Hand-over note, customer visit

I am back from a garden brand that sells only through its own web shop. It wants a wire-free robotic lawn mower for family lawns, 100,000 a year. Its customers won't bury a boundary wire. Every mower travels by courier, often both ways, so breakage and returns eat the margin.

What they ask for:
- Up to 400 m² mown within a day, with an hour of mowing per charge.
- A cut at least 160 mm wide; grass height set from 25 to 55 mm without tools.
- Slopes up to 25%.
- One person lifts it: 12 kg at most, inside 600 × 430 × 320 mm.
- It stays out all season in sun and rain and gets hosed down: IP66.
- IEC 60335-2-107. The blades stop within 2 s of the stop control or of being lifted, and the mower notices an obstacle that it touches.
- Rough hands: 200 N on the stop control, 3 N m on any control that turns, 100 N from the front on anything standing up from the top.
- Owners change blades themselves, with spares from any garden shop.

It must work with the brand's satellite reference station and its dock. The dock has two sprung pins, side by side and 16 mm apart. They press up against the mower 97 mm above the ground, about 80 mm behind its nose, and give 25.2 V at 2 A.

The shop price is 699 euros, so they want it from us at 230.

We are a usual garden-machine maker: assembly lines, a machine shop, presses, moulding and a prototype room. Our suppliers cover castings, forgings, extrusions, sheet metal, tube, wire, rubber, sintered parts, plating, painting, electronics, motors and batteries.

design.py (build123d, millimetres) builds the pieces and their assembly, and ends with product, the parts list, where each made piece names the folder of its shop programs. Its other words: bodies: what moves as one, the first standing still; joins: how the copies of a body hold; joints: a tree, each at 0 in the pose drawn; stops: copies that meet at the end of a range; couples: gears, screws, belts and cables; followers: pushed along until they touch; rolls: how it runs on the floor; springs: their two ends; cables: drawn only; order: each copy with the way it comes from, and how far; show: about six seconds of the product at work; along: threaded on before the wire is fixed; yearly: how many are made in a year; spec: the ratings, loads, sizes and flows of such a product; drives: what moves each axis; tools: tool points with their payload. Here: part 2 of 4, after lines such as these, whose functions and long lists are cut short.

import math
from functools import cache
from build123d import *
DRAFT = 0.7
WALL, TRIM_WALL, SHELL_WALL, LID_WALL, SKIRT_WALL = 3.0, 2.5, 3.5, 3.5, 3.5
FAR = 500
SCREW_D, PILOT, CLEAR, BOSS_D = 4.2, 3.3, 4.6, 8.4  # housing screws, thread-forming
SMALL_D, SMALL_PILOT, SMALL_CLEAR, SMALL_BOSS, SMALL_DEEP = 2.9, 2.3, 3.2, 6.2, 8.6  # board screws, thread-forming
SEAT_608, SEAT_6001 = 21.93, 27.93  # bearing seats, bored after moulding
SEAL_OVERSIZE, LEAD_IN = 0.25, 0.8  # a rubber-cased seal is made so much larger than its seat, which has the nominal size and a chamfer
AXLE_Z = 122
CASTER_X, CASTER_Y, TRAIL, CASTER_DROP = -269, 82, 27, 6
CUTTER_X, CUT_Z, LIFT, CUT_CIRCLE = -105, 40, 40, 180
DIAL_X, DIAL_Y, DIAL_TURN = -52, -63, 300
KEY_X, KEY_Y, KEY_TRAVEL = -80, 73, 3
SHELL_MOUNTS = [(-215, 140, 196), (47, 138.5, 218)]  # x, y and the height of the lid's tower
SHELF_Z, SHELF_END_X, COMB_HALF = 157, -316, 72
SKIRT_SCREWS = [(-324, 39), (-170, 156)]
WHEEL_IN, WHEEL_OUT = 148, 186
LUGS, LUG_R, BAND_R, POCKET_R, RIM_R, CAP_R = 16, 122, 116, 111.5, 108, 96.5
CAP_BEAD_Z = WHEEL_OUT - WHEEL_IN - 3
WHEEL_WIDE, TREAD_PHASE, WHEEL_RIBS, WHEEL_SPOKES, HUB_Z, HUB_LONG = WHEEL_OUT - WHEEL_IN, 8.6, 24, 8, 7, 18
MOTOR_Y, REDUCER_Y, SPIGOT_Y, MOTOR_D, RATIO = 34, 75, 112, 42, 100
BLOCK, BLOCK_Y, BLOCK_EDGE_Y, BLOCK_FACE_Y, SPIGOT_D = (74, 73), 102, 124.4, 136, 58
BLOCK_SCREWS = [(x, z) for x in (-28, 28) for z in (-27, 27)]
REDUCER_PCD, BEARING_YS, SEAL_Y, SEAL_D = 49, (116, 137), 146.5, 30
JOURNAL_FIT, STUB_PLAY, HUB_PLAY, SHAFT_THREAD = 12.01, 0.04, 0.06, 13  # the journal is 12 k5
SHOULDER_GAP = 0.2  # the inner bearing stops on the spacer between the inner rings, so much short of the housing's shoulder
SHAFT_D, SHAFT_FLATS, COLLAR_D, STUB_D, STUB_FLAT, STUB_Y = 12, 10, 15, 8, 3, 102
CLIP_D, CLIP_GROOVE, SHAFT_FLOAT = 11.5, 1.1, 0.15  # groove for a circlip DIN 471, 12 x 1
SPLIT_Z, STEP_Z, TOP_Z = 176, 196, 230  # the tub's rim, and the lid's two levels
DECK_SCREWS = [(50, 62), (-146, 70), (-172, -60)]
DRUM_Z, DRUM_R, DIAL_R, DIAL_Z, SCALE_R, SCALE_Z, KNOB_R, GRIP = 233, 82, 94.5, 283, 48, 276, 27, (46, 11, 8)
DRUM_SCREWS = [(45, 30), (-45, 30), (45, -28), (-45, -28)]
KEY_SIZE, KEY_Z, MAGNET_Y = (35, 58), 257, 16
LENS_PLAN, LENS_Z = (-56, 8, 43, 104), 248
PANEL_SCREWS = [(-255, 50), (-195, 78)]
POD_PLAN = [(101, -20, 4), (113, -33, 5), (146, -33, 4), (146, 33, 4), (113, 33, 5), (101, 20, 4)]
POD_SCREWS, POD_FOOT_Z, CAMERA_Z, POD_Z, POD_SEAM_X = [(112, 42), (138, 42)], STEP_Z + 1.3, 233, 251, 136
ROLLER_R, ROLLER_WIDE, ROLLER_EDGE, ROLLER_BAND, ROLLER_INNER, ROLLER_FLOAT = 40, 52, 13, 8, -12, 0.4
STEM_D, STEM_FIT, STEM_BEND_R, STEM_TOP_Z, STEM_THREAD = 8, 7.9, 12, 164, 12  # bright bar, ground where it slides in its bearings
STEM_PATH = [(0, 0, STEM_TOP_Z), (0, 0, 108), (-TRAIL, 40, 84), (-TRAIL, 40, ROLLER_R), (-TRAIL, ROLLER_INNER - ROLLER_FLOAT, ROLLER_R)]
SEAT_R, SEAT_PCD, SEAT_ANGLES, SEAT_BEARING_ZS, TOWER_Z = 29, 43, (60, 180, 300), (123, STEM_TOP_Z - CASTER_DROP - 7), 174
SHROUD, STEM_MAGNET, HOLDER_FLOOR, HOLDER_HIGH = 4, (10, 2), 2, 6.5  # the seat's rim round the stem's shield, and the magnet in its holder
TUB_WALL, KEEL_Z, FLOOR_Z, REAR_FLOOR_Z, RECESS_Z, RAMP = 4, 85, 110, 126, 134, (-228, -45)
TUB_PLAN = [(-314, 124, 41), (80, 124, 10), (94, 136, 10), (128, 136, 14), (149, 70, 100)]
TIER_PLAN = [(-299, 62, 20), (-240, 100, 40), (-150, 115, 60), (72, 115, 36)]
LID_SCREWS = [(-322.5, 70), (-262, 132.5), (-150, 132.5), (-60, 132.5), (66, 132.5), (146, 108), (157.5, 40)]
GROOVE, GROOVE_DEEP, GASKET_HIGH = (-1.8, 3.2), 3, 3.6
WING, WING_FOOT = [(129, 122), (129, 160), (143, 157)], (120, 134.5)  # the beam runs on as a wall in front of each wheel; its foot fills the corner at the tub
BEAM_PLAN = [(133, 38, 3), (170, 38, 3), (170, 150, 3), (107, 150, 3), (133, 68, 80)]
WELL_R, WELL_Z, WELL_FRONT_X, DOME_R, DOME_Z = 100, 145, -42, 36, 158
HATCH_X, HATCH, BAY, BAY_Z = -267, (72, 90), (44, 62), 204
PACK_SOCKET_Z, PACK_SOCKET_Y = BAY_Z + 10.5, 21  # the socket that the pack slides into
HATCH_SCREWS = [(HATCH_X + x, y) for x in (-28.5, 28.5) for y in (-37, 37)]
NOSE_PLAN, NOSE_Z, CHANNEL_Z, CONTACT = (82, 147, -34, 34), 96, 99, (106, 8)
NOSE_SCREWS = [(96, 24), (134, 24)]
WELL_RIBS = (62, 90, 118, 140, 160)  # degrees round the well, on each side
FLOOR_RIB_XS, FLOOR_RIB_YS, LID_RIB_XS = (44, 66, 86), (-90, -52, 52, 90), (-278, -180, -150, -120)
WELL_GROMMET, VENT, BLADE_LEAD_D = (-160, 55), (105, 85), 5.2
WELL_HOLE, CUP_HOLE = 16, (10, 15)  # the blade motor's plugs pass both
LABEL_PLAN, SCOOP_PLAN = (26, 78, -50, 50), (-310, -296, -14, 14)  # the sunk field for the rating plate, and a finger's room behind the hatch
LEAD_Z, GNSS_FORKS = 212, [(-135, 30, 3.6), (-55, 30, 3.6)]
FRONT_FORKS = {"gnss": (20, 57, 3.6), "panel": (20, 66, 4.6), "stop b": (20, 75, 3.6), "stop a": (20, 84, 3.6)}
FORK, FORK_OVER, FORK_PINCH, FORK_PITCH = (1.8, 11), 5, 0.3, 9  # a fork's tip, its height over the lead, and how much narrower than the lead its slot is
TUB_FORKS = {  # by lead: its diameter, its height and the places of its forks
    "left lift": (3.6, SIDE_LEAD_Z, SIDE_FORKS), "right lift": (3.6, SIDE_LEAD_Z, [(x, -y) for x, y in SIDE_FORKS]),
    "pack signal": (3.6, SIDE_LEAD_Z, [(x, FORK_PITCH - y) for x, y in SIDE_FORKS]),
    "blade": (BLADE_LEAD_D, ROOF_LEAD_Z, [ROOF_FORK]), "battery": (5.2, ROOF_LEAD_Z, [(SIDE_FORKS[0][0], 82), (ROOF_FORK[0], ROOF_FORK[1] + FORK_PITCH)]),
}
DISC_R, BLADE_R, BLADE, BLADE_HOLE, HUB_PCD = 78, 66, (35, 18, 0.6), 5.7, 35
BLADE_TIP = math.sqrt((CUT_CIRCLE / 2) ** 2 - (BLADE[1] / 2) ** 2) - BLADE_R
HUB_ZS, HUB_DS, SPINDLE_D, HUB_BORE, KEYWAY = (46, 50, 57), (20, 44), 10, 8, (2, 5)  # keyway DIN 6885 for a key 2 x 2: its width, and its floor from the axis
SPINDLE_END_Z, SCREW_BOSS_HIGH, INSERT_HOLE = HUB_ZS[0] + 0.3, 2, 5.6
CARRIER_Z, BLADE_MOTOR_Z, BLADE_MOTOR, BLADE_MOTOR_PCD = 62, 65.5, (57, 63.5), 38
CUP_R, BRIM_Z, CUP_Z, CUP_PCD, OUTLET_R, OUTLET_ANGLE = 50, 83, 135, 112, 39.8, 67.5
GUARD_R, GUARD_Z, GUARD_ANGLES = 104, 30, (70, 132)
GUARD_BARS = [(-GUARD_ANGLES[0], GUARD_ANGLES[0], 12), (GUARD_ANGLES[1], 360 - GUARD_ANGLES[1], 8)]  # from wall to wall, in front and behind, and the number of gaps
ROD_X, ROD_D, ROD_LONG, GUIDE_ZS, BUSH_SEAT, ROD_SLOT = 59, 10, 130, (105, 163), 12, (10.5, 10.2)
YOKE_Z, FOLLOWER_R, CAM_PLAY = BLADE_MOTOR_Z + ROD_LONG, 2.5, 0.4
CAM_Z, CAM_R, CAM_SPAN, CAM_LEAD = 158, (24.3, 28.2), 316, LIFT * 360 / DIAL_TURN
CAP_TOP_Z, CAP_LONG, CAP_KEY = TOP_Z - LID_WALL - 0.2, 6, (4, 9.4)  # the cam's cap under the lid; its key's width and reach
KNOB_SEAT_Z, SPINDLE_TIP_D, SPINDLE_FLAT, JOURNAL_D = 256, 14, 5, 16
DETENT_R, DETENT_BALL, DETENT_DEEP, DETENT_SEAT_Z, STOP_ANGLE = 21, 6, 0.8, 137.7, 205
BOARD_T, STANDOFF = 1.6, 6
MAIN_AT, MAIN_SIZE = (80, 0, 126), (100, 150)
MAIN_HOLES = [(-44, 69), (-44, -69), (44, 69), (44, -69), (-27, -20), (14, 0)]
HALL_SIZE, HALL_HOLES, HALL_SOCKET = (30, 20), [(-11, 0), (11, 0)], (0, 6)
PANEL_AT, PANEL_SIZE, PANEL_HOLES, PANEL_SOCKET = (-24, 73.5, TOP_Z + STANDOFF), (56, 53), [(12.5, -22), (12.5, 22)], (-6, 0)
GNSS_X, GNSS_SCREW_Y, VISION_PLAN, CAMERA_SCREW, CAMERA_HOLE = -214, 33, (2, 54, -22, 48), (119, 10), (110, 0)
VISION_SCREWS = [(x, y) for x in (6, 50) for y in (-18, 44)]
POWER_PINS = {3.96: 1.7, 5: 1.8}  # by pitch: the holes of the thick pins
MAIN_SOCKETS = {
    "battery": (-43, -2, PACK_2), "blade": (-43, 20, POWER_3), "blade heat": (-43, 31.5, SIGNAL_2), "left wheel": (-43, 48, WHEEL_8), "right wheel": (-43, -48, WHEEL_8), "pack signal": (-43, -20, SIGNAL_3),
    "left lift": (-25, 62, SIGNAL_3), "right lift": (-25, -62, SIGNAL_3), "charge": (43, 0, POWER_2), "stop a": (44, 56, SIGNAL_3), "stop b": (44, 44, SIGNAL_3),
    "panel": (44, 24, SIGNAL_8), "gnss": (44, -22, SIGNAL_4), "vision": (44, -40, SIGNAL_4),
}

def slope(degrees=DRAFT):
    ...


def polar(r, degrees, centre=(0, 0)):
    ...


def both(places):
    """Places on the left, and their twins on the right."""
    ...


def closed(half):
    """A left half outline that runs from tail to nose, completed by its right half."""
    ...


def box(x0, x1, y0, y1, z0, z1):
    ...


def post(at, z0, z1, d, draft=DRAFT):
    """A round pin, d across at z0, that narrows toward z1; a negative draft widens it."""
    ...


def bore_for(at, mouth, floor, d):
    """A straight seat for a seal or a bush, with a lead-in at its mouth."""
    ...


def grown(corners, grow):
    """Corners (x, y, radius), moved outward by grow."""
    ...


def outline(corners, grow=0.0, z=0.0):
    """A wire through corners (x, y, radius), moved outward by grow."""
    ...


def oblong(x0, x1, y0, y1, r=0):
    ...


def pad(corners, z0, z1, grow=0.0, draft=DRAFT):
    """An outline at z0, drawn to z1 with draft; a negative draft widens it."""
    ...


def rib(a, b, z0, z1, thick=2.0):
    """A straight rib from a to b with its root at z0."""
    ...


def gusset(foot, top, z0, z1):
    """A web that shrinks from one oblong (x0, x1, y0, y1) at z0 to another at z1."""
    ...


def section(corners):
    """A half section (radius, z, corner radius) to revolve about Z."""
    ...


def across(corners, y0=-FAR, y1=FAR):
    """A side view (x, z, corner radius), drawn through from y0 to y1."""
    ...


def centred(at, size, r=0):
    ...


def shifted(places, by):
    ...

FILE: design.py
def make_wheel_cap():
    web, top = WHEEL_WIDE - 4, WHEEL_WIDE
    with BuildPart() as cap:
        revolve(section([(0, top - 2), (57.5, top - 2.6), (58, top - 3.4), (61, top - 3.4, 4), (66, top + 0.8, 3), (CAP_R - 0.3, top - 0.4, 0.8), (CAP_R - 0.2, CAP_BEAD_Z + 0.85), (CAP_R + 0.45, CAP_BEAD_Z + 0.3), (CAP_R + 0.45, CAP_BEAD_Z),
                         (CAP_R - 0.3, web), (CAP_R - 2.3, web), (CAP_R - 2.4, top - 2.8), (84, top - 2.4), (83.85, web - 6), (83.2, web - 7), (81.5, web - 7), (81.35, top - 2.3), (67, top - 1.8), (62, top - 5.8, 6), (57, top - 5.8), (56.3, top - 5), (0, top - 4.5)]), Axis.Z)
    return cap.part


# ================================================================ caster rollers (axis along z, joint at z = 0)
ROLLER_BEARING_ZS = (ROLLER_WIDE / 2 - 7, ROLLER_INNER)


def roller_face(way):
    """From the joint over the raised running band to one side."""
    return [(ROLLER_R, 0), (ROLLER_R - 0.1, way * ROLLER_BAND), (ROLLER_R - 0.4, way * (ROLLER_BAND + 0.3)), (ROLLER_R - 0.7, way * ROLLER_WIDE / 2, ROLLER_EDGE)]


def make_roller_hub():
    side, r, seat = ROLLER_WIDE / 2, ROLLER_R, SEAT_608 / 2
    with BuildPart() as half:
        revolve(section([*roller_face(1), (11.5, side), (seat, side - 0.6), (seat, side - 7), (9.65, side - 7), (9.3, 0), (9.5, ROLLER_INNER + 7), (seat, ROLLER_INNER + 7), (seat, ROLLER_INNER + 0.6), (11.5, ROLLER_INNER),
                         (13.3, ROLLER_INNER), (13.8, side - 3), (r - 3.8, side - 3, ROLLER_EDGE - 3), (r - 3.5, 0), (r - 3.4, -5), (r - 2.2, -5), (r - 1.6, -3.7), (r - 1.6, -3.2), (r - 2.1, -3.2), (r - 2.1, 0)]), Axis.Z)
        for k in range(6):
            add(rib(polar(13, 60 * k), polar(r - 7.5, 60 * k), side - 2.5, 5, 2))
    return half.part


def make_roller_cap():
    side, r = ROLLER_WIDE / 2, ROLLER_R
    with BuildPart() as half:
        revolve(section([*roller_face(-1), (0, -side), (0, 3 - side), (r - 3.6, 3 - side, ROLLER_EDGE - 3), (r - 3.1, -5.2), (r - 1.5, -5.2), (r - 1.5, -3.05), (r - 2, -3.05), (r - 2, -0.8), (r - 1.6, 0)]), Axis.Z)
    return half.part


def make_caster_stem():
    with BuildPart() as stem:
        with BuildSketch(Plane.XY.offset(STEM_TOP_Z)):
            Circle(STEM_D / 2)
        sweep(path=Wire(stem_edges()))
        chamfer([e for f in stem.faces().filter_by(GeomType.PLANE) for e in f.edges()], 0.5)
        add(post((0, 0), SEAT_BEARING_ZS[0], STEM_TOP_Z, STEM_D + 1, 0) - post((0, 0), SEAT_BEARING_ZS[0], STEM_TOP_Z, STEM_FIT, 0), mode=Mode.SUBTRACT)
        with Locations(STEM_PATH[0]):
            Hole(4 / 2, STEM_THREAD)
            Hole(3.3 / 2, STEM_THREAD + 2)
        with Locations(Plane(STEM_PATH[-1], z_dir=(0, -1, 0))):
            Hole(5 / 2, STEM_THREAD)
            Hole(4.2 / 2, STEM_THREAD + 2)
    return stem.part


def stem_edges():
    """The stem's centre line: straights, and bends of one radius."""
    points = [Vector(p) for p in STEM_PATH]
    edges, start = [], points[0]
    for before, corner, after in zip(points, points[1:], points[2:]):
        a, b = (corner - before).normalized(), (after - corner).normalized()
        leg = STEM_BEND_R * slope(a.get_angle(b) / 2)
        edges += [Edge.make_line(start, corner - a * leg), Edge.make_tangent_arc(corner - a * leg, a, corner + b * leg)]
        start = corner + b * leg
    return [*edges, Edge.make_line(start, points[-1])]


def make_caster_seat():
    low, high = SEAT_BEARING_ZS
    plate, bore = RECESS_Z - WALL, SEAT_608 / 2
    with BuildPart() as seat:
        revolve(section([(bore, low + 0.6), (11.5, low), (11.6, low - SHROUD), (13.7, low - SHROUD), (13.9, plate), (SEAT_R - 2.4, plate), (SEAT_R - 2.3, REAR_FLOOR_Z), (SEAT_R - 0.1, REAR_FLOOR_Z), (SEAT_R, RECESS_Z), (13.9, RECESS_Z), (13.55, high + 7),
                         (11.5, high + 7), (bore, high + 6.4), (bore, high), (9.7, high), (9.55, (low + high + 7) / 2), (9.7, low + 7), (bore, low + 7)]), Axis.Z)
        for angle in SEAT_ANGLES:
            add([rib(polar(13, angle + turn), polar(SEAT_R - 1, angle + turn), plate + 1, REAR_FLOOR_Z + 0.4, 2) for turn in (40, 80)])
            add(post(polar(SEAT_PCD / 2, angle), plate + 1, REAR_FLOOR_Z + 0.4, 12.4))
            add(post(polar(SEAT_PCD / 2, angle), plate, REAR_FLOOR_Z, 8.8, -DRAFT), mode=Mode.SUBTRACT)
        with Locations((0, 0, RECESS_Z)), PolarLocations(SEAT_PCD / 2, 3, SEAT_ANGLES[0]):
            Hole(CLEAR / 2, WALL)
    return seat.part


def make_magnet_holder():
    """Screwed onto the stem. Its foot is the stop that lands on the upper bearing's inner ring, so the magnet takes no blow"""
    (d, thick), top = STEM_MAGNET, HOLDER_HIGH
    with BuildPart() as holder:
        revolve(section([(2.15, 0), (6, 0), (6.6, 0.8), (6.7, top), (d / 2 + 0.4, top), (d / 2 + 0.05, top - 0.4), (d / 2 + 0.05, top - thick), (4.1, top - thick), (4, HOLDER_FLOOR), (2.15, HOLDER_FLOOR)]), Axis.Z)
    return holder.part


# ================================================================ drive units (axis along z, which is the distance from the middle)
def make_axle_housing():
    plan, face, (inner, outer) = centred((0, 0), BLOCK, 8), BLOCK_FACE_Y, BEARING_YS
    nose, bore, seal, shoulder = WHEEL_IN + HUB_Z - 1, SEAT_6001 / 2, SEAL_D / 2, inner + 8 + SHOULDER_GAP
    with BuildPart() as housing:
        add(pad(plan, BLOCK_EDGE_Y, face + WALL))
        fillet(housing.faces().sort_by(Axis.Z)[-1].edges(), 2.5)
        add(pad(plan, BLOCK_EDGE_Y, face, -2.6), mode=Mode.SUBTRACT)
        revolve(section([(14.6, SPIGOT_Y), (16.6, SPIGOT_Y), (16.9, face), (17.8, face), (17.8, face + WALL), (17.6, nose), (0, nose), (0, shoulder), (bore, shoulder), (bore, inner), (14.2, inner - 0.5)]), Axis.Z)
        revolve(section([(SPIGOT_D / 2 - 0.9, SPIGOT_Y), (SPIGOT_D / 2 - 0.3, SPIGOT_Y + 0.6), (SPIGOT_D / 2, face), (SPIGOT_D / 2 - 3.1, face), (SPIGOT_D / 2 - 2.8, SPIGOT_Y)]), Axis.Z)
        for angle in range(45, 360, 90):
            add(post(polar(REDUCER_PCD / 2, angle), SPIGOT_Y, face, 5.6, -DRAFT))
            add(rib(polar(16, angle), polar(REDUCER_PCD / 2 - 1.5, angle), face, SPIGOT_Y + 1, 2.2))
            add([post(polar(REDUCER_PCD / 2, angle), *span, SMALL_PILOT + 0.15, 0.55) for span in ((SPIGOT_Y, SPIGOT_Y + 12), (face + WALL, SPIGOT_Y + 15))], mode=Mode.SUBTRACT)
        revolve(section([(0, shoulder), (11.8, shoulder), (12, outer), (bore, outer), (bore, outer + 7.6), (14.4, SEAL_Y), (seal, SEAL_Y), (seal, nose - LEAD_IN), (seal + 0.5, nose), (0, nose)]), Axis.Z, mode=Mode.SUBTRACT)
        with Locations(*[(*p, face + WALL) for p in BLOCK_SCREWS]):
            Hole(CLEAR / 2, WALL)
    return housing.part


SHAFT_END_Y = WHEEL_IN + HUB_Z + HUB_LONG - 0.4
CLIP_Y = BEARING_YS[0] - SHAFT_FLOAT - CLIP_GROOVE


def make_wheel_shaft():
    hub, seat = WHEEL_IN + HUB_Z, BEARING_YS[1] + 8
    r, flat, fit, stub = (SHAFT_D - HUB_PLAY) / 2, (SHAFT_FLATS - HUB_PLAY) / 2, JOURNAL_FIT / 2, (STUB_D - STUB_PLAY) / 2
    with BuildPart() as shaft:
        revolve(section([(0, STUB_Y), (stub - 0.5, STUB_Y), (stub, STUB_Y + 0.5), (stub, SPIGOT_Y + 0.5), (fit - 0.5, SPIGOT_Y + 0.5), (fit, SPIGOT_Y + 1), (fit, CLIP_Y), (CLIP_D / 2, CLIP_Y),
                         (CLIP_D / 2, CLIP_Y + CLIP_GROOVE), (fit, CLIP_Y + CLIP_GROOVE), (fit, seat), (COLLAR_D / 2 - 0.5, seat), (COLLAR_D / 2, seat + 0.5), (COLLAR_D / 2, hub), (r, hub), (r, SHAFT_END_Y - 0.5), (r - 0.5, SHAFT_END_Y), (0, SHAFT_END_Y)]), Axis.Z)
        add([box(-10, 10, *span, hub, SHAFT_END_Y) for span in ((flat, 10), (-10, -flat))], mode=Mode.SUBTRACT)
        add(box(-10, 10, STUB_FLAT - STUB_PLAY / 2, 10, STUB_Y, SPIGOT_Y + 0.5) & post((0, 0), STUB_Y, SPIGOT_Y + 0.5, STUB_D + 1, 0), mode=Mode.SUBTRACT)
        with Locations((0, 0, SHAFT_END_Y)):
            Hole(5 / 2, SHAFT_THREAD)
            Hole(4.2 / 2, SHAFT_THREAD + 2.4)
    return shaft.part


# ================================================================ tub, lid and what closes them
CASTERS = both([(CASTER_X, CASTER_Y)])
RODS = [(CUTTER_X + ROD_X, 0), (CUTTER_X - ROD_X, 0)]
BUSH_SCREW = (RODS[0][0], 11.3)  # its washer keeps the upper bush in
PACK_SOCKET_SCREWS = both([(HATCH_X, PACK_SOCKET_Y)])
DIAL = (DIAL_X, DIAL_Y)
DETENT = polar(DETENT_R, 180, DIAL)
SEAT_SCREWS = [polar(SEAT_PCD / 2, angle, at) for at in CASTERS for angle in SEAT_ANGLES]
LIFT_SENSOR_SCREWS = [p for at in CASTERS for p in shifted(HALL_HOLES, at)]
STOP_SENSORS = [(KEY_X, KEY_Y + MAGNET_Y), (KEY_X, KEY_Y - MAGNET_Y)]
STOP_SENSOR_SCREWS = [p for at in STOP_SENSORS for p in shifted(HALL_HOLES, at)]


def on_axle(side):
    """Where a drive unit lies: its z points outward on that side."""
    return Pos(0, 0, AXLE_Z) * Rot(-90 * side, 0, 0)


def well(depth):
    """The open well over the cutter, with its pocket between the motors and the dome over the blade motor."""
    bowl = Pos(CUTTER_X, 0) * Solid.revolve(section([(0, 90), (WELL_R + 2 + depth, 90), (WELL_R - 6 + depth, WELL_Z + depth, 6 + depth), (DOME_R + 0.3 + depth, WELL_Z + depth), (DOME_R + depth, DOME_Z + depth, 1 + depth), (0, DOME_Z + depth)]), 360, Axis.Z)
    return bowl & pad([(-FAR, -FAR), (WELL_FRONT_X, -FAR), (WELL_FRONT_X, -19, 6), (-13, -19, 9), (-13, 19, 9), (WELL_FRONT_X, 19, 6), (WELL_FRONT_X, FAR), (-FAR, FAR)], 90, 170, depth, 1)


@cache
def tub_body(depth=0.0):
    """The tub as one solid block, or the room inside it."""
    low = KEEL_Z + depth
    floor = across([(-FAR, 60), (-FAR, REAR_FLOOR_Z + depth), (RAMP[0], REAR_FLOOR_Z + depth, 200), (RAMP[1], FLOOR_Z + depth, 200), (FAR, FLOOR_Z + depth), (FAR, 60)])
    r = MOTOR_D / 2 + 1 + TUB_WALL - depth
    bulge = Solid.revolve(section([(0, MOTOR_Y - 6 + depth), (r, MOTOR_Y - 5 + depth), (r, BLOCK_Y - 14), (r + 7.3, BLOCK_Y + 1), (r + 7.3, BLOCK_Y + 8), (0, BLOCK_Y + 8)]), 360, Axis.Z)
    keels = [on_axle(side) * Rot(0, 0, -90 * side) * bulge for side in (1, -1)]
    for side in (1, -1):
        keels += [pad([(x, side * y, r) for x, y, r in plan], FLOOR_Z + 12, 70, -depth, 1.5) for plan in (oblong(-BLOCK[0] / 2, BLOCK[0] / 2, BLOCK_Y, 150, 6), BEAM_PLAN)]
    hollows = [well(depth), pad(centred((HATCH_X, 0), HATCH, 8), 120, RECESS_Z + depth, 0.5 + depth * 0.6, 1)]
    bay, tower = [pad(centred((HATCH_X, 0), BAY, 5), 130, BAY_Z + wall * 0.7, wall * 0.7) for wall in (depth, TUB_WALL)]
    for at in CASTERS:
        hollows += [post(at, 120, RECESS_Z + depth, 2 * (SEAT_R + 0.5 + depth * 0.6), 1), post(at, 130, TOWER_Z - 0.7 * (TUB_WALL - depth), 29.2 + 1.5 * depth)]
    body = pad(closed(TUB_PLAN), SPLIT_Z + depth, low, -depth, 1).cut(floor.cut(*keels))
    return (body if depth else body.fuse(tower)).cut(bay, *hollows)


def tub_ribs():
    """Ribs from the well to the walls, a grid on the floor under the main board, and the leads' forks."""
    ribs = [rib(polar(WELL_R - 4, side * angle, (CUTTER_X, 0)), polar(WELL_R + 38, side * angle, (CUTTER_X, 0)), FLOOR_Z, WELL_Z - 5, 2.8) for angle in WELL_RIBS for side in (1, -1)]
    ribs += [rib((x, -130), (x, 130), FLOOR_Z, MAIN_AT[2] - 4, 2.5) for x in FLOOR_RIB_XS]
    ribs += [pad(centred(at, FORK), z + FORK_OVER, FLOOR_Z, draft=-DRAFT) for _, z, places in TUB_FORKS.values() for at in places]
    return ribs + [rib((FLOOR_RIB_XS[0], y), (122, y), FLOOR_Z, MAIN_AT[2] - 4, 2.5) for y in FLOOR_RIB_YS]


def block_webs():
    """A small web ahead of and behind each axle block."""
    half, y = BLOCK[0] / 2, BLOCK_Y + 7
    return [gusset((-half - 10, half + 10, side * y - 1.4, side * y + 1.4), (1 - half, half - 1, side * y - 1.1, side * y + 1.1), FLOOR_Z + 1, FLOOR_Z - 11) for side in (1, -1)]


def axle_seat(side):
    """The ring and the four bosses that take a drive unit, and their holes."""
    bosses = [post((0, 0), 121, BLOCK_FACE_Y - 2, SPIGOT_D + 6.6), *[post(p, 121, BLOCK_FACE_Y, BOSS_D + 0.4) for p in BLOCK_SCREWS]]
    holes = [post((0, 0), BLOCK_FACE_Y, 116, SPIGOT_D + 0.7), *[post(p, BLOCK_FACE_Y + 1, 123, PILOT + 0.15) for p in BLOCK_SCREWS]]
    return [on_axle(side) * s for s in bosses], [on_axle(side) * s for s in holes]


def wing_plan():
    (x, root), (_, knee), (tip, end), half = *WING, TUB_WALL / 2
    return [(WING_FOOT[0], root, 0), (x + half, root, 0), (x + half, knee - half, 1), (tip, end - half, 0), (tip, end + half, 0), (x - half, knee + half + 0.8, 5), (x - half, WING_FOOT[1], 2), (*WING_FOOT, 0)]


def tub_rim():
    """The rim, still without its gasket channel, the wings, the lid's screw bosses and the outriggers for the skirt."""
    plan = closed(TUB_PLAN)
    parts = [pad(plan, SPLIT_Z, SPLIT_Z - 6, 5.2, 1) - pad(plan, SPLIT_Z + 1, SPLIT_Z - 7, -2, 1)]
    for side in (1, -1):
        parts.append(Solid.make_loft([outline([(x, side * y, r) for x, y, r in wing_plan()], grow, z) for z, grow in ((SPLIT_Z, 0), (KEEL_Z, (KEEL_Z - SPLIT_Z) * slope(0.55)))], ruled=True))
    for x, y in both(LID_SCREWS) + both(SKIRT_SCREWS):
        skirt = (x, abs(y)) in SKIRT_SCREWS
        inward = Vector(0, -y) if abs(y) > 120 else Vector(-x, -y * 0.4 * (abs(y) > 100))
        root = Vector(x, y) + inward.normalized() * (abs(y) - 122.5 if abs(y) > 120 else 11.5 if skirt else 10)
        parts += [post((x, y), SPLIT_Z, SHELF_Z, BOSS_D + 0.6), rib((x, y), (root.X, root.Y), SPLIT_Z, SHELF_Z + 2, 2.8)]
        if abs(y) > 150:
            parts.append(pad([(x - 3, y), (x + 3, y), (x + 13, math.copysign(128, y)), (x - 13, math.copysign(128, y))], SPLIT_Z, SPLIT_Z - WALL))
    return parts


def tub_fittings():
    """Bosses, guides and posts inside the tub and its well, and the holes in them."""
    roof, (guide_low, guide_high) = WELL_Z + 1, GUIDE_ZS
    floor, recess = FLOOR_Z + 1, RECESS_Z + 1
    parts = [post(p, recess, RECESS_Z + 14, BOSS_D + 0.3) for p in SEAT_SCREWS + HATCH_SCREWS]
    holes = [post(p, RECESS_Z - 1, RECESS_Z + 11.5, PILOT + 0.15) for p in SEAT_SCREWS + HATCH_SCREWS]
    for places, foot, top, end in ((shifted(MAIN_HOLES, MAIN_AT), floor, MAIN_AT[2], floor + 2.5), (LIFT_SENSOR_SCREWS, TOWER_Z - 1, TOWER_Z + STANDOFF, TOWER_Z + STANDOFF - SMALL_DEEP), (PACK_SOCKET_SCREWS, BAY_Z + 1, PACK_SOCKET_Z, PACK_SOCKET_Z - SMALL_DEEP)):
        parts += [post(p, top, foot, SMALL_BOSS, -DRAFT) for p in places]
        holes += [post(p, top + 1, end, SMALL_PILOT + 0.1) for p in places]
    parts += [post(p, TOWER_Z - 2, TOWER_Z - 4.5, SMALL_BOSS + 0.8) for p in LIFT_SENSOR_SCREWS]
    parts += [post(p, floor, FLOOR_Z + 10.5, SMALL_BOSS + 0.2) for p in both(NOSE_SCREWS)]
    holes += [post(p, FLOOR_Z - 1, FLOOR_Z + 8.3, SMALL_PILOT + 0.1) for p in both(NOSE_SCREWS)]
    for p in both([CONTACT]):
        holes += [post(p, FLOOR_Z - 1, FLOOR_Z + 5, 4.2, 0), post(p, FLOOR_Z - 1, FLOOR_Z + 2, 6.4, 0)]
    for at in RODS:
        parts += [post(at, roof, guide_low, 21), post(at, roof, guide_high, 18)]
        holes.append(bore_for(at, guide_low, guide_low + 4, 16))
    front, rear = RODS  # the front rod runs in two pressed bushes; the rear one in a slot, which takes up the error in their distance
    holes += [bore_for(front, guide_low + 4, guide_low + 14, BUSH_SEAT), bore_for(front, guide_high, guide_high - 10, BUSH_SEAT), post(front, guide_low + 13, guide_high - 9, 11.4, 0.55)]
    holes += [post(rear, guide_low, guide_high - 10, 13), pad(centred(rear, ROD_SLOT, 5), guide_high - 11, guide_high + 1, draft=-0.55)]
    parts.append(post(BUSH_SCREW, roof, guide_high, BOSS_D + 0.3))
    holes.append(post(BUSH_SCREW, guide_high + 1, guide_high - 13, PILOT + 0.15))
    parts += [post(DIAL, WELL_Z - 3, CAM_Z - 0.2, 18.4) - well(1), post(DIAL, CAM_Z - 1, CAM_Z + 16, 13.7)]
    holes += [post(DIAL, WELL_Z - 8, CAM_Z - 3.5, 11.5), post(DIAL, CAM_Z - 4, CAM_Z + 13.5, 8)]
    parts += [post(DETENT, roof, CAM_Z - 0.7, 11.6), post(DETENT, roof, DETENT_SEAT_Z - 2.5, 11.6)]
    holes.append(post(DETENT, CAM_Z, DETENT_SEAT_Z, DETENT_BALL + 0.6, 0.55))
    parts.append(rib(polar(32, STOP_ANGLE, DIAL), polar(40, STOP_ANGLE, DIAL), roof, CAM_Z + 4, 3.1))
    parts += [rib(polar(r, STOP_ANGLE - 13, DIAL), polar(r, STOP_ANGLE + 13, DIAL), roof, CAM_Z - 0.7, 2.6) for r in (34.5, 39.5)]  # these brace the knob's stop
    holes += [post(WELL_GROMMET, WELL_Z - 1, WELL_Z + 5, WELL_HOLE, 0), pad(centred((HATCH_X, 0), (14, 30), 5), BAY_Z - 1, BAY_Z + 4, draft=0)]
    holes += [pad(oblong(*LABEL_PLAN, 4), FLOOR_Z, FLOOR_Z + 0.4, draft=30), pad(oblong(*SCOOP_PLAN, 6.5), REAR_FLOOR_Z, REAR_FLOOR_Z + 2, draft=50)]
    holes += [pad(centred(at, (6, d - FORK_PINCH)), z - d / 2 - 0.5, z + FORK_OVER + 1, draft=-DRAFT) for d, z, places in TUB_FORKS.values() for at in places]
    return parts, holes


def make_tub():
    plan, (parts, holes), seats = closed(TUB_PLAN), tub_fittings(), [axle_seat(side) for side in (1, -1)]
    with BuildPart() as tub:
        add(tub_body())
        add(tub_rim() + block_webs())
        add([s for seat in seats for s in seat[0]])
        add(tub_body(TUB_WALL).cut(*tub_ribs()), mode=Mode.SUBTRACT)
        add(parts)
        add(pad(plan, SPLIT_Z - GROOVE_DEEP, SPLIT_Z + 1, GROOVE[1], -1) - pad(plan, SPLIT_Z - GROOVE_DEEP, SPLIT_Z + 1, GROOVE[0], 1), mode=Mode.SUBTRACT)
        add([post(p, SPLIT_Z + 1, SHELF_Z - 1, PILOT + 0.2, 0.55) for p in both(LID_SCREWS + SKIRT_SCREWS)], mode=Mode.SUBTRACT)
        add(holes + [s for seat in seats for s in seat[1]], mode=Mode.SUBTRACT)
    return tub.part


def make_gasket():
    """A slim rib on a wide foot, 40 Shore A: the lid squeezes it by a sixth with about 0.8 N a mm."""
    plan, middle, low = closed(TUB_PLAN), sum(GROOVE) / 2, SPLIT_Z - GROOVE_DEEP
    with BuildPart() as gasket:
        for half, high in ((2.2, 2), (0.95, GASKET_HIGH)):
            add(pad(plan, low, low + high, middle + half, 4) - pad(plan, low, low + high, middle - half, -4))
    return gasket.part


@cache
def lid_body(depth=0.0):
    low = pad(closed(TUB_PLAN), SPLIT_Z - depth, STEP_Z - depth, -depth - 0.2 * bool(depth), 2.5)
    return low.fuse(pad(closed(TIER_PLAN), STEP_Z - 4, TOP_Z - depth, 1 - depth, 14))


def lid_fittings():
    """Bosses, guides and the panel's tower on both sides of the lid, and the holes in them."""
    ceiling, step = TOP_Z - LID_WALL, STEP_Z - LID_WALL
    parts, holes = [], []
    for places, top in ((DECK_SCREWS + shifted(DRUM_SCREWS, DIAL), TOP_Z), (both(POD_SCREWS), STEP_Z)):
        parts += [post(p, top - 1, top - 14, BOSS_D + 0.3) for p in places]
        holes += [post(p, top + 1, top - 11.5, PILOT + 0.15) for p in places]
    hung = STOP_SENSOR_SCREWS + VISION_SCREWS + both([(GNSS_X, GNSS_SCREW_Y)])
    parts += [post(p, ceiling - STANDOFF, ceiling + 1, SMALL_BOSS, -DRAFT) for p in hung]
    parts += [post(p, TOP_Z - 1, TOP_Z + 1.5, SMALL_BOSS) for p in hung] + [post(p, ceiling + 1, ceiling - 1.5, SMALL_BOSS) for p in shifted(PANEL_HOLES, PANEL_AT)]
    holes += [post(p, ceiling - STANDOFF - 1, ceiling - STANDOFF + SMALL_DEEP, SMALL_PILOT + 0.1) for p in hung]
    holes += [post(p, PANEL_AT[2] + 1, PANEL_AT[2] - SMALL_DEEP, SMALL_PILOT + 0.1) for p in shifted(PANEL_HOLES, PANEL_AT)]
    parts += [post(p, step + 1, STEP_Z - 11, SMALL_BOSS + 0.2) for p in both([CAMERA_SCREW])]
    holes += [post(p, STEP_Z + 1, STEP_Z - 8.5, SMALL_PILOT + 0.1) for p in both([CAMERA_SCREW])]
    holes += [pad(centred(CAMERA_HOLE, (7, 12), 2), step - 1, STEP_Z + 1, draft=0), post(VENT, step - 1, STEP_Z + 1, 10.2, 0)]  # the camera's plug passes the first
    for x, y, d in GNSS_FORKS + list(FRONT_FORKS.values()):
        parts.append(rib((x, y - 5.5), (x, y + 5.5), ceiling + 1, LEAD_Z - 5, 2.4))
        holes.append(pad(centred((x, y), (6, d - 0.3)), LEAD_Z + d / 2 + 0.5, LEAD_Z - 6, draft=-DRAFT))
    for p in both(PANEL_SCREWS):
        holes += [post(p, ceiling - 1, TOP_Z + 1, CLEAR - 0.2, 0), post(p, TOP_Z - 1.2, TOP_Z + 1, 7.6, 0)]
    parts.append(pad(oblong(*LENS_PLAN, 4), LENS_Z, TOP_Z - 1, draft=-DRAFT) - pad(oblong(*LENS_PLAN, 4), LENS_Z, TOP_Z - 1, -2.2))
    parts += [post(p, PANEL_AT[2], TOP_Z - 1, SMALL_BOSS, -DRAFT) for p in shifted(PANEL_HOLES + both([(-22, 20)]), PANEL_AT)]
    holes += [post(p, PANEL_AT[2] + 1, TOP_Z, SMALL_PILOT + 0.1) for p in shifted(both([(-22, 20)]), PANEL_AT)]
    holes.append(pad(centred(shifted([PANEL_SOCKET], PANEL_AT)[0], (10, 24), 2), ceiling - 1, TOP_Z + 1, draft=0))
    parts += [post((KEY_X, KEY_Y), TOP_Z - 1, TOP_Z + 15, 12.4), post(DIAL, TOP_Z - 1, TOP_Z + 8, 29.6)]
    holes += [post((KEY_X, KEY_Y), TOP_Z, TOP_Z + 16, 8.1, -0.55), post(DIAL, ceiling - 1, TOP_Z + 4, JOURNAL_D + 0.3, 0), bore_for(DIAL, TOP_Z + 8, TOP_Z + 1, 24)]
    return parts, holes


def lid_ear(at):
    """A screw's ear, square to the wall: wide at its root, with a gusset on each side of the head."""
    screw = Vector(*at, SPLIT_Z)
    out = screw - outline(closed(TUB_PLAN), 0, SPLIT_Z).closest_points(screw)[0]
    root = -out.length - 2
    plate = pad([(root, -11), (5.5, -6.5, 4), (5.5, 6.5, 4), (root, 11)], 0, WALL)
    webs = [gusset((root, 3, y - 1, y + 1), (root, root + 1, y - 0.8, y + 0.8), WALL - 0.5, WALL + 14) for y in (5.6, -5.6)]
    return Plane(screw, x_dir=out, z_dir=(0, 0, 1)) * plate.fuse(*webs)


def make_lid():
    parts, holes = lid_fittings()
    with BuildPart() as lid:
        add(lid_body())
        add(pad(closed(TUB_PLAN), SPLIT_Z, SPLIT_Z + WALL, 5.2))
        add([lid_ear(p) for p in both(LID_SCREWS)])
        for x, y, top in both(SHELL_MOUNTS):
            inner = math.copysign(123.5, y)
            add(pad([(x - 6, y), (x + 6, y), (x + 12, inner), (x - 12, inner)], SPLIT_Z, SPLIT_Z + WALL))
            add([post((x, y), top, SPLIT_Z, 13.4, -DRAFT), rib((x, y), (x, math.copysign(122, y)), SPLIT_Z + 1, STEP_Z - 2, 2.6)])
            holes += [post((x, y), top - WALL, SPLIT_Z - 1, 8.7, -DRAFT), post((x, y), top - WALL - 1, top + 1, CLEAR, 0)]
        add(lid_body(LID_WALL).cut(*[rib((x, -130), (x, 130), TOP_Z, TOP_Z - 9, 2.2) for x in LID_RIB_XS]), mode=Mode.SUBTRACT)
        add(parts)
        add(holes + [post(p, SPLIT_Z - 1, SPLIT_Z + 4, CLEAR, 0) for p in both(LID_SCREWS)], mode=Mode.SUBTRACT)
    return lid.part


def make_hatch():
    bay, seal = centred((HATCH_X, 0), BAY, 5), RECESS_Z - 1.6
    with BuildPart() as hatch:
        add(pad(centred((HATCH_X, 0), HATCH, 8), REAR_FLOOR_Z, REAR_FLOOR_Z + WALL, draft=1))
        add(pad(bay, REAR_FLOOR_Z + 1, seal, 3.9) - pad(bay, REAR_FLOOR_Z + 1, seal, 0.9, -DRAFT))
        add([post(p, REAR_FLOOR_Z + 1, RECESS_Z, 12.2, 2) for p in HATCH_SCREWS])
        add([post(p, REAR_FLOOR_Z - 1, RECESS_Z - WALL, 8.9, 2) for p in HATCH_SCREWS], mode=Mode.SUBTRACT)
        with Locations(*[(*p, RECESS_Z) for p in HATCH_SCREWS]):
            Hole(CLEAR / 2, WALL)
    return hatch.part


HATCH_GASKET, HATCH_GASKET_T = [grown(centred((0, 0), BAY, 5), grow) for grow in (4, 0.5)], 2
POD_GASKET, POD_GASKET_T = [grown(POD_PLAN, grow) for grow in (1.5, -2)], 2  # closed-cell EPDM sponge, squeezed by a third
BATTERY_PAD, BATTERY_PAD_T = grown(centred((0, 0), BAY, 9), -3), 6


def flat_seal(outlines, thick):
    with BuildPart() as seal:
        with BuildSketch():
            add(Face(outline(outlines[0]), [outline(hole) for hole in outlines[1:]]))
        extrude(amount=thick, dir=(0, 0, 1))
    return seal.part


def make_hatch_gasket():
    return flat_seal(HATCH_GASKET, HATCH_GASKET_T)


def make_battery_pad():
    return flat_seal([BATTERY_PAD], BATTERY_PAD_T)


def make_pod_gasket():
    return flat_seal(POD_GASKET, POD_GASKET_T)


def make_nose_plate():
    plan, channel = oblong(*NOSE_PLAN, 8), oblong(NOSE_PLAN[0] + 9, FAR, -14, 14, 3)
    with BuildPart() as plate:
        add(pad(plan, FLOOR_Z, NOSE_Z, draft=14))
        add(pad(channel, NOSE_Z - 1, CHANNEL_Z, draft=10), mode=Mode.SUBTRACT)
        add(pad(plan, FLOOR_Z, NOSE_Z + TRIM_WALL, -TRIM_WALL, 14) - pad(channel, NOSE_Z - 1, CHANNEL_Z + TRIM_WALL, TRIM_WALL, 10), mode=Mode.SUBTRACT)
        add([rib((NOSE_PLAN[0] + 7, y), (NOSE_PLAN[1] - 4.5, y), NOSE_Z + 0.5, NOSE_Z - 1.5, 2.2) for y in (15.5, -15.5)])  # a rail along each edge of the channel
        add([post(p, FLOOR_Z, NOSE_Z + 1, 10, -DRAFT) for p in both(NOSE_SCREWS)] + [post(p, FLOOR_Z, CHANNEL_Z + 1, 9, -DRAFT) for p in both([CONTACT])])
        add([post(p, FLOOR_Z - TRIM_WALL, NOSE_Z - 1, 6, -DRAFT) for p in both(NOSE_SCREWS)] + [post(p, FLOOR_Z, CHANNEL_Z - 1, 4.2, -0.55) for p in both([CONTACT])], mode=Mode.SUBTRACT)
        with Locations(*[(*p, FLOOR_Z) for p in both(NOSE_SCREWS)]):
            Hole(SMALL_CLEAR / 2, TRIM_WALL)
    return plate.part


CONTACT_HEAD, CONTACT_LONG, CONTACT_THREAD = (8, 2), 24, 10.5
POINT_LONG, POINT_ANGLE = 1.1, 20  # the contact's plain point opens its O-ring, a lead-in to ISO 3601-2
POINT_R = 2 - POINT_LONG * slope(POINT_ANGLE)


def make_charge_contact():
    with BuildPart() as contact:
        revolve(section([(0, -CONTACT_HEAD[1]), (CONTACT_HEAD[0] / 2, -CONTACT_HEAD[1], 1), (CONTACT_HEAD[0] / 2, 0), (2, 0), (2, CONTACT_LONG - POINT_LONG), (POINT_R, CONTACT_LONG), (0, CONTACT_LONG)]), Axis.Z)
    return contact.part


# ================================================================ cutter and lift (about the spindle, at the middle height)
CUP_SCREWS = [polar(CUP_PCD / 2, angle) for angle in range(45, 360, 90)]
BLADE_MOTOR_SCREWS = [polar(BLADE_MOTOR_PCD / 2, angle) for angle in range(45, 360, 90)]
BLADE_ANGLES = (50, 170, 290)
ROD_ENDS = [(ROD_X, 0), (-ROD_X, 0)]
CUP_SEAL_R = CUP_R - 5
OUTLET, OUTLET_PLAN = Rot(0, 0, OUTLET_ANGLE) * Pos(OUTLET_R, 0, BRIM_Z), centred((0, 0), CUP_HOLE, 3)

def make_carrier():
    top = BLADE_MOTOR_Z
    with BuildPart() as carrier:
        with BuildSketch(Plane.XY.offset(CARRIER_Z)):
            Circle(CUP_R + 1)
            SlotCenterToCenter(2 * ROD_X, 18)
            with PolarLocations(0, 2, 45, 180):
                SlotCenterToCenter(CUP_PCD, 13)
        extrude(amount=top - CARRIER_Z, taper=1)
        revolve(section([(CUP_SEAL_R - 2.5, top), (CUP_SEAL_R, top), (CUP_SEAL_R - 0.06, top + 4), (CUP_SEAL_R - 0.6, top + 4.6), (CUP_SEAL_R - 2.4, top + 4.6)]), Axis.Z)
        add([post((0, 0), CARRIER_Z, CARRIER_Z - 4.2, 23.5), *[post(p, top, top + 12, 16) for p in ROD_ENDS]])
        add([post(p, top, top + 12, ROD_D + 0.02, -0.55) for p in ROD_ENDS], mode=Mode.SUBTRACT)
        add([bore_for((0, 0), CARRIER_Z - 4.2, CARRIER_Z - 0.2, 18), post((0, 0), top - 1.6, top, 25.2, 0), *[post(p, top - 1.2, top, 7.6, 0) for p in BLADE_MOTOR_SCREWS]], mode=Mode.SUBTRACT)
        for places, d in (([(0, 0)], SPINDLE_D + 2), (ROD_ENDS, 5.3), (CUP_SCREWS, CLEAR), (BLADE_MOTOR_SCREWS, 4.3)):
            with Locations(*[(*p, top) for p in places]):
                Hole(d / 2, 5)
    return carrier.part


def make_motor_cup():
    foot, inside = BLADE_MOTOR_Z, BLADE_MOTOR[0] / 2 + 1
    with BuildPart() as cup:
        revolve(section([(CUP_SEAL_R + 2.1, foot), (CUP_R + 0.2, foot), (CUP_R, BRIM_Z, 2), (inside + 3.3, BRIM_Z), (inside + 2.6, CUP_Z, 5), (0, CUP_Z), (0, CUP_Z - 2.6), (inside, CUP_Z - 2.6, 2.5), (inside + 0.7, BRIM_Z - 2.6),
                         (CUP_SEAL_R + 1.4, BRIM_Z - 2.6), (CUP_SEAL_R + 1.55, foot + 0.5)]), Axis.Z)
        for angle, at in zip(range(45, 360, 90), CUP_SCREWS):
            add([post(at, foot, BRIM_Z, BOSS_D + 0.4), rib(polar(CUP_R - 1, angle), at, foot, BRIM_Z - 3, 2.6)])
            add(post(at, foot - 1, BRIM_Z + 1, PILOT + 0.15, 0.55), mode=Mode.SUBTRACT)
        for angle in range(0, 360, 45):  # these centre the cup on its spigot and keep the O-ring down
            add(rib(polar(CUP_SEAL_R + 0.35, angle), polar(CUP_SEAL_R + 2.5, angle), BRIM_Z - 2, foot + 2.6, 2))
        add(OUTLET * pad(OUTLET_PLAN, 0, -2.6, draft=0), mode=Mode.SUBTRACT)
    return cup.part


def make_guard():
    top, r = CARRIER_Z, GUARD_R
    wing = section([(80, top), (r - 1.5, top, 16), (r, GUARD_Z + WALL), (r + 6, GUARD_Z + WALL), (r + 6.1, GUARD_Z), (r - 2.9, GUARD_Z, 2), (r - 4.4, top - WALL, 13), (80, top - WALL)])
    with BuildPart() as guard:
        revolve(section([(28, top - WALL), (85, top - WALL), (84.9, top), (28, top)]), Axis.Z)
        for start in (GUARD_ANGLES[0], -GUARD_ANGLES[1]):
            stop = start + GUARD_ANGLES[1] - GUARD_ANGLES[0]
            add(Solid.revolve(wing, stop - start + 10, Axis.Z).rotate(Axis.Z, start - 5) & pad([(0, 0), polar(200, start), polar(200, stop)], GUARD_Z - 1, top + 1, draft=2))
        for first, last, gaps in GUARD_BARS:  # bars keep feet out and let the grass in; each hangs from an arm under the plate
            for angle in [first + (last - first) * k / gaps for k in range(1, gaps)]:
                add([rib(polar(r - 5, angle), polar(r + 4, angle), top, GUARD_Z, 4), rib(polar(70, angle), polar(r, angle), top, top - 8, 3.4)])
        for places, d in ((CUP_SCREWS, CLEAR), (ROD_ENDS, 12)):
            with Locations(*[(*p, top) for p in places]):
                Hole(d / 2, WALL)
    return guard.part


HUB_SCREWS = [polar(HUB_PCD / 2, angle + 60) for angle in BLADE_ANGLES]


def make_disc_hub():
    """Keyed to the motor's shaft, and drawn against its shoulder by a screw and washer in the shaft's end."""
    (low, flange, top), (boss, wide) = HUB_ZS, [d / 2 for d in HUB_DS]
    bore = HUB_BORE / 2
    with BuildPart() as hub:
        revolve(section([(bore + 0.4, low), (boss - 0.5, low), (boss, low + 0.5), (boss, flange), (wide - 0.4, flange), (wide, flange + 0.4), (wide, top - 0.4), (wide - 0.4, top), (bore + 0.4, top), (bore, top - 0.4), (bore, low + 0.4)]), Axis.Z)
        with Locations(*[(*p, top) for p in HUB_SCREWS]):
            Hole(4 / 2, top - flange)
        add(box(0, KEYWAY[1], -KEYWAY[0] / 2, KEYWAY[0] / 2, low, top), mode=Mode.SUBTRACT)
    return hub.part


def make_disc():
    low, seat, cap = CUT_Z + 1, HUB_ZS[1], HUB_DS[0] / 2 + 0.1
    with BuildPart() as disc:
        revolve(section([(0, low - 2), (cap + 2.5, low - 2, 1.5), (cap + 2.7, seat - WALL), (30, seat - WALL), (45, low + 3), (DISC_R - 6, low + 3), (DISC_R - 3.2, low + 0.6), (DISC_R, low + 0.6), (DISC_R - 0.1, low + 6, 1.5),
                         (45.5, low + 6), (30.5, seat), (cap + 0.1, seat), (cap, low + 0.5), (0, low + 0.5)]), Axis.Z)
        add(post((0, 0), low - 2, low - 1.7, 12, 45), mode=Mode.SUBTRACT)
        for angle in BLADE_ANGLES:  # the rim runs in to a cusp at each blade, and each screw's boss leans on the cap
            at, cusp = polar(BLADE_R, angle), [(BLADE_R - 13, 0, 7), (DISC_R - 8, -17, 2.5), (DISC_R - 1, 0, 3), (DISC_R - 8, 17, 2.5)]
            boss = [(cap + 1, -4.5), (HUB_PCD / 2 + 4.5, -4.5, 4.2), (HUB_PCD / 2 + 4.5, 4.5, 4.2), (cap + 1, 4.5)]
            add([pad(cusp, low + 3.2, low + 0.6, draft=35).rotate(Axis.Z, angle), post(at, low + 4, low, 12, 5), pad(boss, seat - WALL, seat - WALL - SCREW_BOSS_HIGH, draft=3).rotate(Axis.Z, angle + 60)])
            add(post(at, low - 1, low + 7, INSERT_HOLE, 0), mode=Mode.SUBTRACT)
        with Locations(*[(*p, seat) for p in HUB_SCREWS]):
            Hole(4.3 / 2, WALL + SCREW_BOSS_HIGH)
    return disc.part


BEVEL = 20


def blade_outline():
    long, wide, _ = BLADE
    heel = BLADE_TIP - long
    return [(heel, -4), (heel + 6, -wide / 2), (BLADE_TIP, -wide / 2), (BLADE_TIP, wide / 2), (heel + 6, wide / 2), (heel, 4)]


def make_blade():
    """A swinging blade in the trade's size, 35 x 18 x 0.6, ground on both long edges."""
    _, wide, thick = BLADE
    with BuildPart() as blade:
        with BuildSketch():
            Polygon(*blade_outline(), align=None)
            Circle(BLADE_HOLE / 2, mode=Mode.SUBTRACT)
        extrude(amount=thick)
        with BuildSketch(Plane.YZ):
            for side in (1, -1):
                Polygon(*[(side * wide / 2, 0), (side * wide / 2, 1), (side * (wide / 2 - 1 / slope(BEVEL)), 1)][::side], align=None)
        extrude(amount=40, both=True, mode=Mode.SUBTRACT)
    return blade.part


ROD_FIT, ROD_THREAD = 9.96, 12  # a bright bar of 10, skimmed by grinding


def make_guide_rod():
    with BuildPart() as rod:
        with BuildSketch():
            Circle(ROD_FIT / 2)
        extrude(amount=ROD_LONG)
        chamfer(rod.edges().filter_by(GeomType.CIRCLE), 0.5)
        with Locations(Plane.XY.offset(ROD_LONG), Plane((0, 0, 0), z_dir=(0, 0, -1))):
            Hole(5 / 2, ROD_THREAD)
            Hole(4.2 / 2, ROD_THREAD + 2.4)
    return rod.part


def make_yoke():
    top, x, reach, tip = YOKE_Z + 3.5, DIAL_X - CUTTER_X, DIAL_Y + CAM_R[1] + 2, DIAL_Y + CAM_R[0] - 3
    with BuildPart() as yoke:
        with BuildSketch(Plane.XY.offset(YOKE_Z)):
            SlotCenterToCenter(2 * ROD_X, 20)
            Polygon((x - 24, -5), (x - 5, reach), (x + 5, reach), (x + 12, -5), align=None)
        extrude(amount=top - YOKE_Z, taper=1)
        add([post(p, YOKE_Z, YOKE_Z - 7.5, 16) for p in ROD_ENDS])
        add([rib((-ROD_X + 4, y), (ROD_X - 4, y), YOKE_Z, YOKE_Z - 7, 2.4) for y in (5.6, -5.6)])
        add(rib((x, reach + 0.3), (x, -5), YOKE_Z, YOKE_Z - 7, 2.8))
        with BuildSketch(Plane.XZ.offset(-tip)):  # the follower, which runs between the two flanks of the cam
            with Locations((x, YOKE_Z)):
                Circle(FOLLOWER_R)
        extrude(amount=tip - reach - 8)
        chamfer(yoke.faces().sort_by(Axis.Y)[0].edges(), 0.5)
        add([post(p, YOKE_Z, YOKE_Z - 13, ROD_D + 0.02, -0.55) for p in ROD_ENDS], mode=Mode.SUBTRACT)
        with Locations(*[(*p, top) for p in ROD_ENDS]):
            Hole(5.3 / 2, 4)
    return yoke.part


def ramp(root, way):
    """A round wall that ends in a helix: it stands on root under the follower (way 1), or hangs from root over it (way -1)."""
    inner, outer = CAM_R
    middle = YOKE_Z - way * FOLLOWER_R * math.hypot(1, CAM_LEAD / (math.tau * inner)) + (CAM_PLAY if way < 0 else 0)
    start, rise, end = 90 - CAM_SPAN / 2 - 4, CAM_LEAD * (CAM_SPAN + 8) / 360, root + way * 55
    with BuildPart() as wall:
        revolve(section([(inner, root), (outer, root), (outer - 0.55, end), (inner + 0.55, end)]), Axis.Z)
        with BuildSketch(Plane.XZ.rotated((0, 0, start))):
            with Locations(((inner + outer) / 2, middle - rise / 2 + way * 30)):
                Rectangle(10, 60)
        sweep(path=Edge.make_helix(CAM_LEAD, rise, (inner + outer) / 2, (0, 0, middle - rise / 2)).rotate(Axis.Z, start), is_frenet=True, mode=Mode.SUBTRACT)
        add(pad([(0, 0), polar(60, 90 + CAM_SPAN / 2), polar(60, 90 - CAM_SPAN / 2)], root - way, end + way, draft=-DRAFT), mode=Mode.SUBTRACT)
    return wall.part


def make_cam_cap():
    """The cam's upper flank, which drives the cutter down. It is keyed on the sleeve and shut in under the lid."""
    under, foot, (wide, reach) = CAP_TOP_Z - WALL, CAP_TOP_Z - CAP_LONG, CAP_KEY
    flank = ramp(under, -1)
    with BuildPart() as cap:
        revolve(section([(JOURNAL_D / 2 + 0.1, CAP_TOP_Z), (CAM_R[1] + 0.6, CAP_TOP_Z), (CAM_R[1] + 0.5, under), (11.8, under), (11.7, foot), (JOURNAL_D / 2 + 0.5, foot), (JOURNAL_D / 2 + 0.17, foot + 0.4)]), Axis.Z)
        add(flank)
        add(pad(oblong(0, reach + 0.2, -wide / 2, wide / 2), CAP_TOP_Z, foot, draft=-DRAFT), mode=Mode.SUBTRACT)
    return cap.part


def make_cam_sleeve():
    """The knob's shaft with the cam's lower flank, which carries the yoke."""
    base, shoulder, tip, (wide, reach) = CAM_Z + WALL, CAP_TOP_Z - CAP_LONG, SCALE_Z - TRIM_WALL, CAP_KEY
    flank = ramp(base, 1)
    with BuildPart() as sleeve:
        revolve(section([(7, CAM_Z + 0.6), (7.6, CAM_Z), (31, CAM_Z), (30.95, base), (10.1, base), (9.5, shoulder), (JOURNAL_D / 2 + 0.06, shoulder), (JOURNAL_D / 2 - 0.13, TOP_Z + 9), (SPINDLE_TIP_D / 2 + 0.6, KNOB_SEAT_Z - 0.1), (SPINDLE_TIP_D / 2 + 0.07, KNOB_SEAT_Z - 0.1),
                         (SPINDLE_TIP_D / 2 - 0.13, tip - 0.6), (SPINDLE_TIP_D / 2 - 0.7, tip), (0, tip), (0, tip - 2.5), (3, tip - 2.5), (3.2, KNOB_SEAT_Z - 3), (4.6, KNOB_SEAT_Z - 6), (5, shoulder - 2), (6.35, shoulder - 5)]), Axis.Z)
        add(pad(oblong(SPINDLE_FLAT + 0.07, 20, -20, 20), KNOB_SEAT_Z - 0.1, tip + 1, draft=-DRAFT), mode=Mode.SUBTRACT)
        add([flank, pad(oblong(6.5, reach - 0.2, -wide / 2, wide / 2), shoulder, CAP_TOP_Z - 0.5)])
        lug_plan = [polar(r, STOP_ANGLE + 180 + turn) for r, turn in ((29, -29), (37, -29), (38, 0), (37, 29), (29, 29), (29, 0))]
        add(pad(lug_plan, CAM_Z, base, draft=0).cut(*[box(31.2, 45, -1.42, 1.42, CAM_Z, base).rotate(Axis.Z, STOP_ANGLE + way * DIAL_TURN / 2) for way in (1, -1)]))
        with Locations((0, 0, CAM_Z + DETENT_DEEP - DETENT_BALL / 2 - 0.05)), PolarLocations(DETENT_R, 9, 180 - DIAL_TURN / 2, DIAL_TURN, endpoint=True):
            Sphere(DETENT_BALL / 2 + 0.05, rotation=(90, 0, 0), mode=Mode.SUBTRACT)
    return sleeve.part


BALL_Z = CAM_Z + DETENT_DEEP - DETENT_BALL / 2
DETENT_SPRING = dict(wire=0.7, outer=5.8, active_coils=9, free_length=21, fitted_length=16)  # 9 N: the knob clicks on at 0.2 to 0.35 N m
KEY_SPRING = dict(wire=1.0, outer=16, active_coils=4, free_length=34, fitted_length=KEY_Z - TRIM_WALL - TOP_Z)


def coil(sizes):
    with BuildPart() as spring:
        with BuildSketch():
            Circle(sizes["outer"] / 2)
            Circle(sizes["outer"] / 2 - sizes["wire"], mode=Mode.SUBTRACT)
        extrude(amount=sizes["fitted_length"])
    return spring.part


def make_detent_spring():
    return coil(DETENT_SPRING)


def make_key_spring():
    return coil(KEY_SPRING)


# ================================================================ circuit boards, bare
def bare_board(size, holes, pins=()):
    with BuildPart() as board:
        with BuildSketch():
            RectangleRounded(*size, 2)
            with Locations(*holes):
                Circle(SMALL_CLEAR / 2, mode=Mode.SUBTRACT)
            for x, y, d in pins:
                with Locations((x, y)):
                    Circle(d / 2, mode=Mode.SUBTRACT)
        extrude(amount=BOARD_T)
    return board.part


def make_main_board():
    power_pins = [(x, y + pitch * (k - (ways - 1) / 2), POWER_PINS[pitch]) for x, y, (pitch, ways) in MAIN_SOCKETS.values() if pitch in POWER_PINS for k in range(ways)]
    return bare_board(MAIN_SIZE, MAIN_HOLES, power_pins)


def make_panel_board():
    return bare_board(PANEL_SIZE, PANEL_HOLES)


def make_lift_board():
    return bare_board(HALL_SIZE, HALL_HOLES)


def make_stop_board():
    return bare_board(HALL_SIZE, HALL_HOLES)


# ================================================================ bought parts
def turned(corners):
    with BuildPart() as part:
        revolve(section(corners), Axis.Z)
    return part.part


def tube(bore, outside, z0, z1):
    return turned([(bore / 2, z0), (outside / 2, z0), (outside / 2, z1), (bore / 2, z1)])


def tapping(d, long):
    head, high = 1.9 * d, 0.83 * d
    return turned([(0, -long), (0.1 * d, -long), (d / 2, 0.8 * d - long), (d / 2, 0), (head / 2, 0), (head / 2, 0.58 * high), (0.62 * d, high), (0, high)])


def machine_screw(d, long, head):
    """head: its outline from the shank outward and up."""
    return turned([(0, -long), (0.39 * d, -long), (d / 2, 0.12 * d - long), *head, (0, head[-1][1])])


def button_screw(d, long):
    return machine_screw(d, long, [(d / 2, 0), (0.95 * d, 0), (0.95 * d, 0.08 * d), (0.86 * d, 0.22 * d), (0.39 * d, 0.55 * d)])


def o_ring(bore, cord):
    with BuildPart() as seal:
        Torus((bore + cord) / 2, cord / 2)
    return seal.part


def lip_seal(bore, outside, wide):
    """The case is drawn free, the lip as its shaft widens it"""
    r, big = bore / 2, (outside + SEAL_OVERSIZE) / 2
    return turned([(big, 0), (big, wide), (r + 0.8, wide), (r, wide * 0.35), (r + 0.8, 0.5), (r + 1.6, 0.5), (r + 1.8, wide - 1.2), (big - 1.2, wide - 1.2), (big - 1.2, 0)])


def grommet(hole, wall):
    """Slit, so that it closes round the finished lead, and snapped into a hole in a wall under z = 0. Its waist is drawn free, its bore as the lead widens it from 5."""
    with BuildPart() as seal:
        for z, grow, high, taper in ((0, 1.5, 1.5, 0), (0, 0.65, -wall, 0), (-wall, 0.9, -1.8, 35)):
            extrude(Pos(0, 0, z) * offset(hole, grow, mode=Mode.PRIVATE), abs(high), dir=(0, 0, math.copysign(1, high)), taper=taper)
        with Locations((0, 0, 1.5)):
            Hole(BLADE_LEAD_D / 2, wall + 4)
    return seal.part


def nut(high, collar=0):
    with BuildPart() as part:
        with BuildSketch():
            RegularPolygon(7 / 2, 6, major_radius=False)
            Circle(2, mode=Mode.SUBTRACT)
        extrude(amount=high)
        if collar:
            add(tube(4, 6.6, high, high + collar))
    return part.part


def circlip():
    with BuildPart() as clip:
        with BuildSketch():
            with Locations((-0.4, 0)):
                Circle(CLIP_D / 2 + 1.4)
            with Locations((7, 0)):
                RectangleRounded(4, 8, 1.5)
            Circle(CLIP_D / 2, mode=Mode.SUBTRACT)
            with Locations((7, 0)):
                Rectangle(6, 1.6, mode=Mode.SUBTRACT)
            with Locations(*both([(7.2, 2.4)])):
                Circle(1.7 / 2, mode=Mode.SUBTRACT)
        extrude(amount=1)
    return clip.part


def wheel_motor_stator():
    r = MOTOR_D / 2
    return turned([(0, MOTOR_Y), (r, MOTOR_Y, 1), (r, REDUCER_Y), (2.05, REDUCER_Y), (2.05, REDUCER_Y - 4), (9.3, REDUCER_Y - 4), (9.3, MOTOR_Y + 9), (2.05, MOTOR_Y + 9), (2.05, MOTOR_Y + 3), (0, MOTOR_Y + 3)])


def wheel_motor_rotor():
    return turned([(0, MOTOR_Y + 3.1), (2, MOTOR_Y + 3.1), (2, MOTOR_Y + 9.1), (9, MOTOR_Y + 9.1), (9, REDUCER_Y - 4.1), (2, REDUCER_Y - 4.1), (2, REDUCER_Y + 10), (0, REDUCER_Y + 10)])


def reducer_ring():
    r = MOTOR_D / 2
    with BuildPart() as case:
        revolve(section([(5, REDUCER_Y), (r, REDUCER_Y), (r, SPIGOT_Y - 3), (r + 7, SPIGOT_Y - 3), (r + 7, SPIGOT_Y), (7.05, SPIGOT_Y), (7.05, SPIGOT_Y - 5), (r - 3.5, SPIGOT_Y - 5), (r - 3.5, REDUCER_Y + 2), (5, REDUCER_Y + 2)]), Axis.Z)
        with Locations((0, 0, SPIGOT_Y)), PolarLocations(REDUCER_PCD / 2, 4, 45):
            Hole(SMALL_CLEAR / 2, 3)
    return case.part


def reducer_carrier():
    with BuildPart() as output:
        revolve(section([(4.3, REDUCER_Y + 2.1), (MOTOR_D / 2 - 3.7, REDUCER_Y + 2.1), (MOTOR_D / 2 - 3.7, SPIGOT_Y - 5.1), (7, SPIGOT_Y - 5.1), (7, SPIGOT_Y), (0, SPIGOT_Y), (0, REDUCER_Y + 11), (4.3, REDUCER_Y + 11)]), Axis.Z)
        add(post((0, 0), STUB_Y - 1, SPIGOT_Y, STUB_D, 0) & box(-9, 9, -9, STUB_FLAT, 0, FAR), mode=Mode.SUBTRACT)
    return output.part
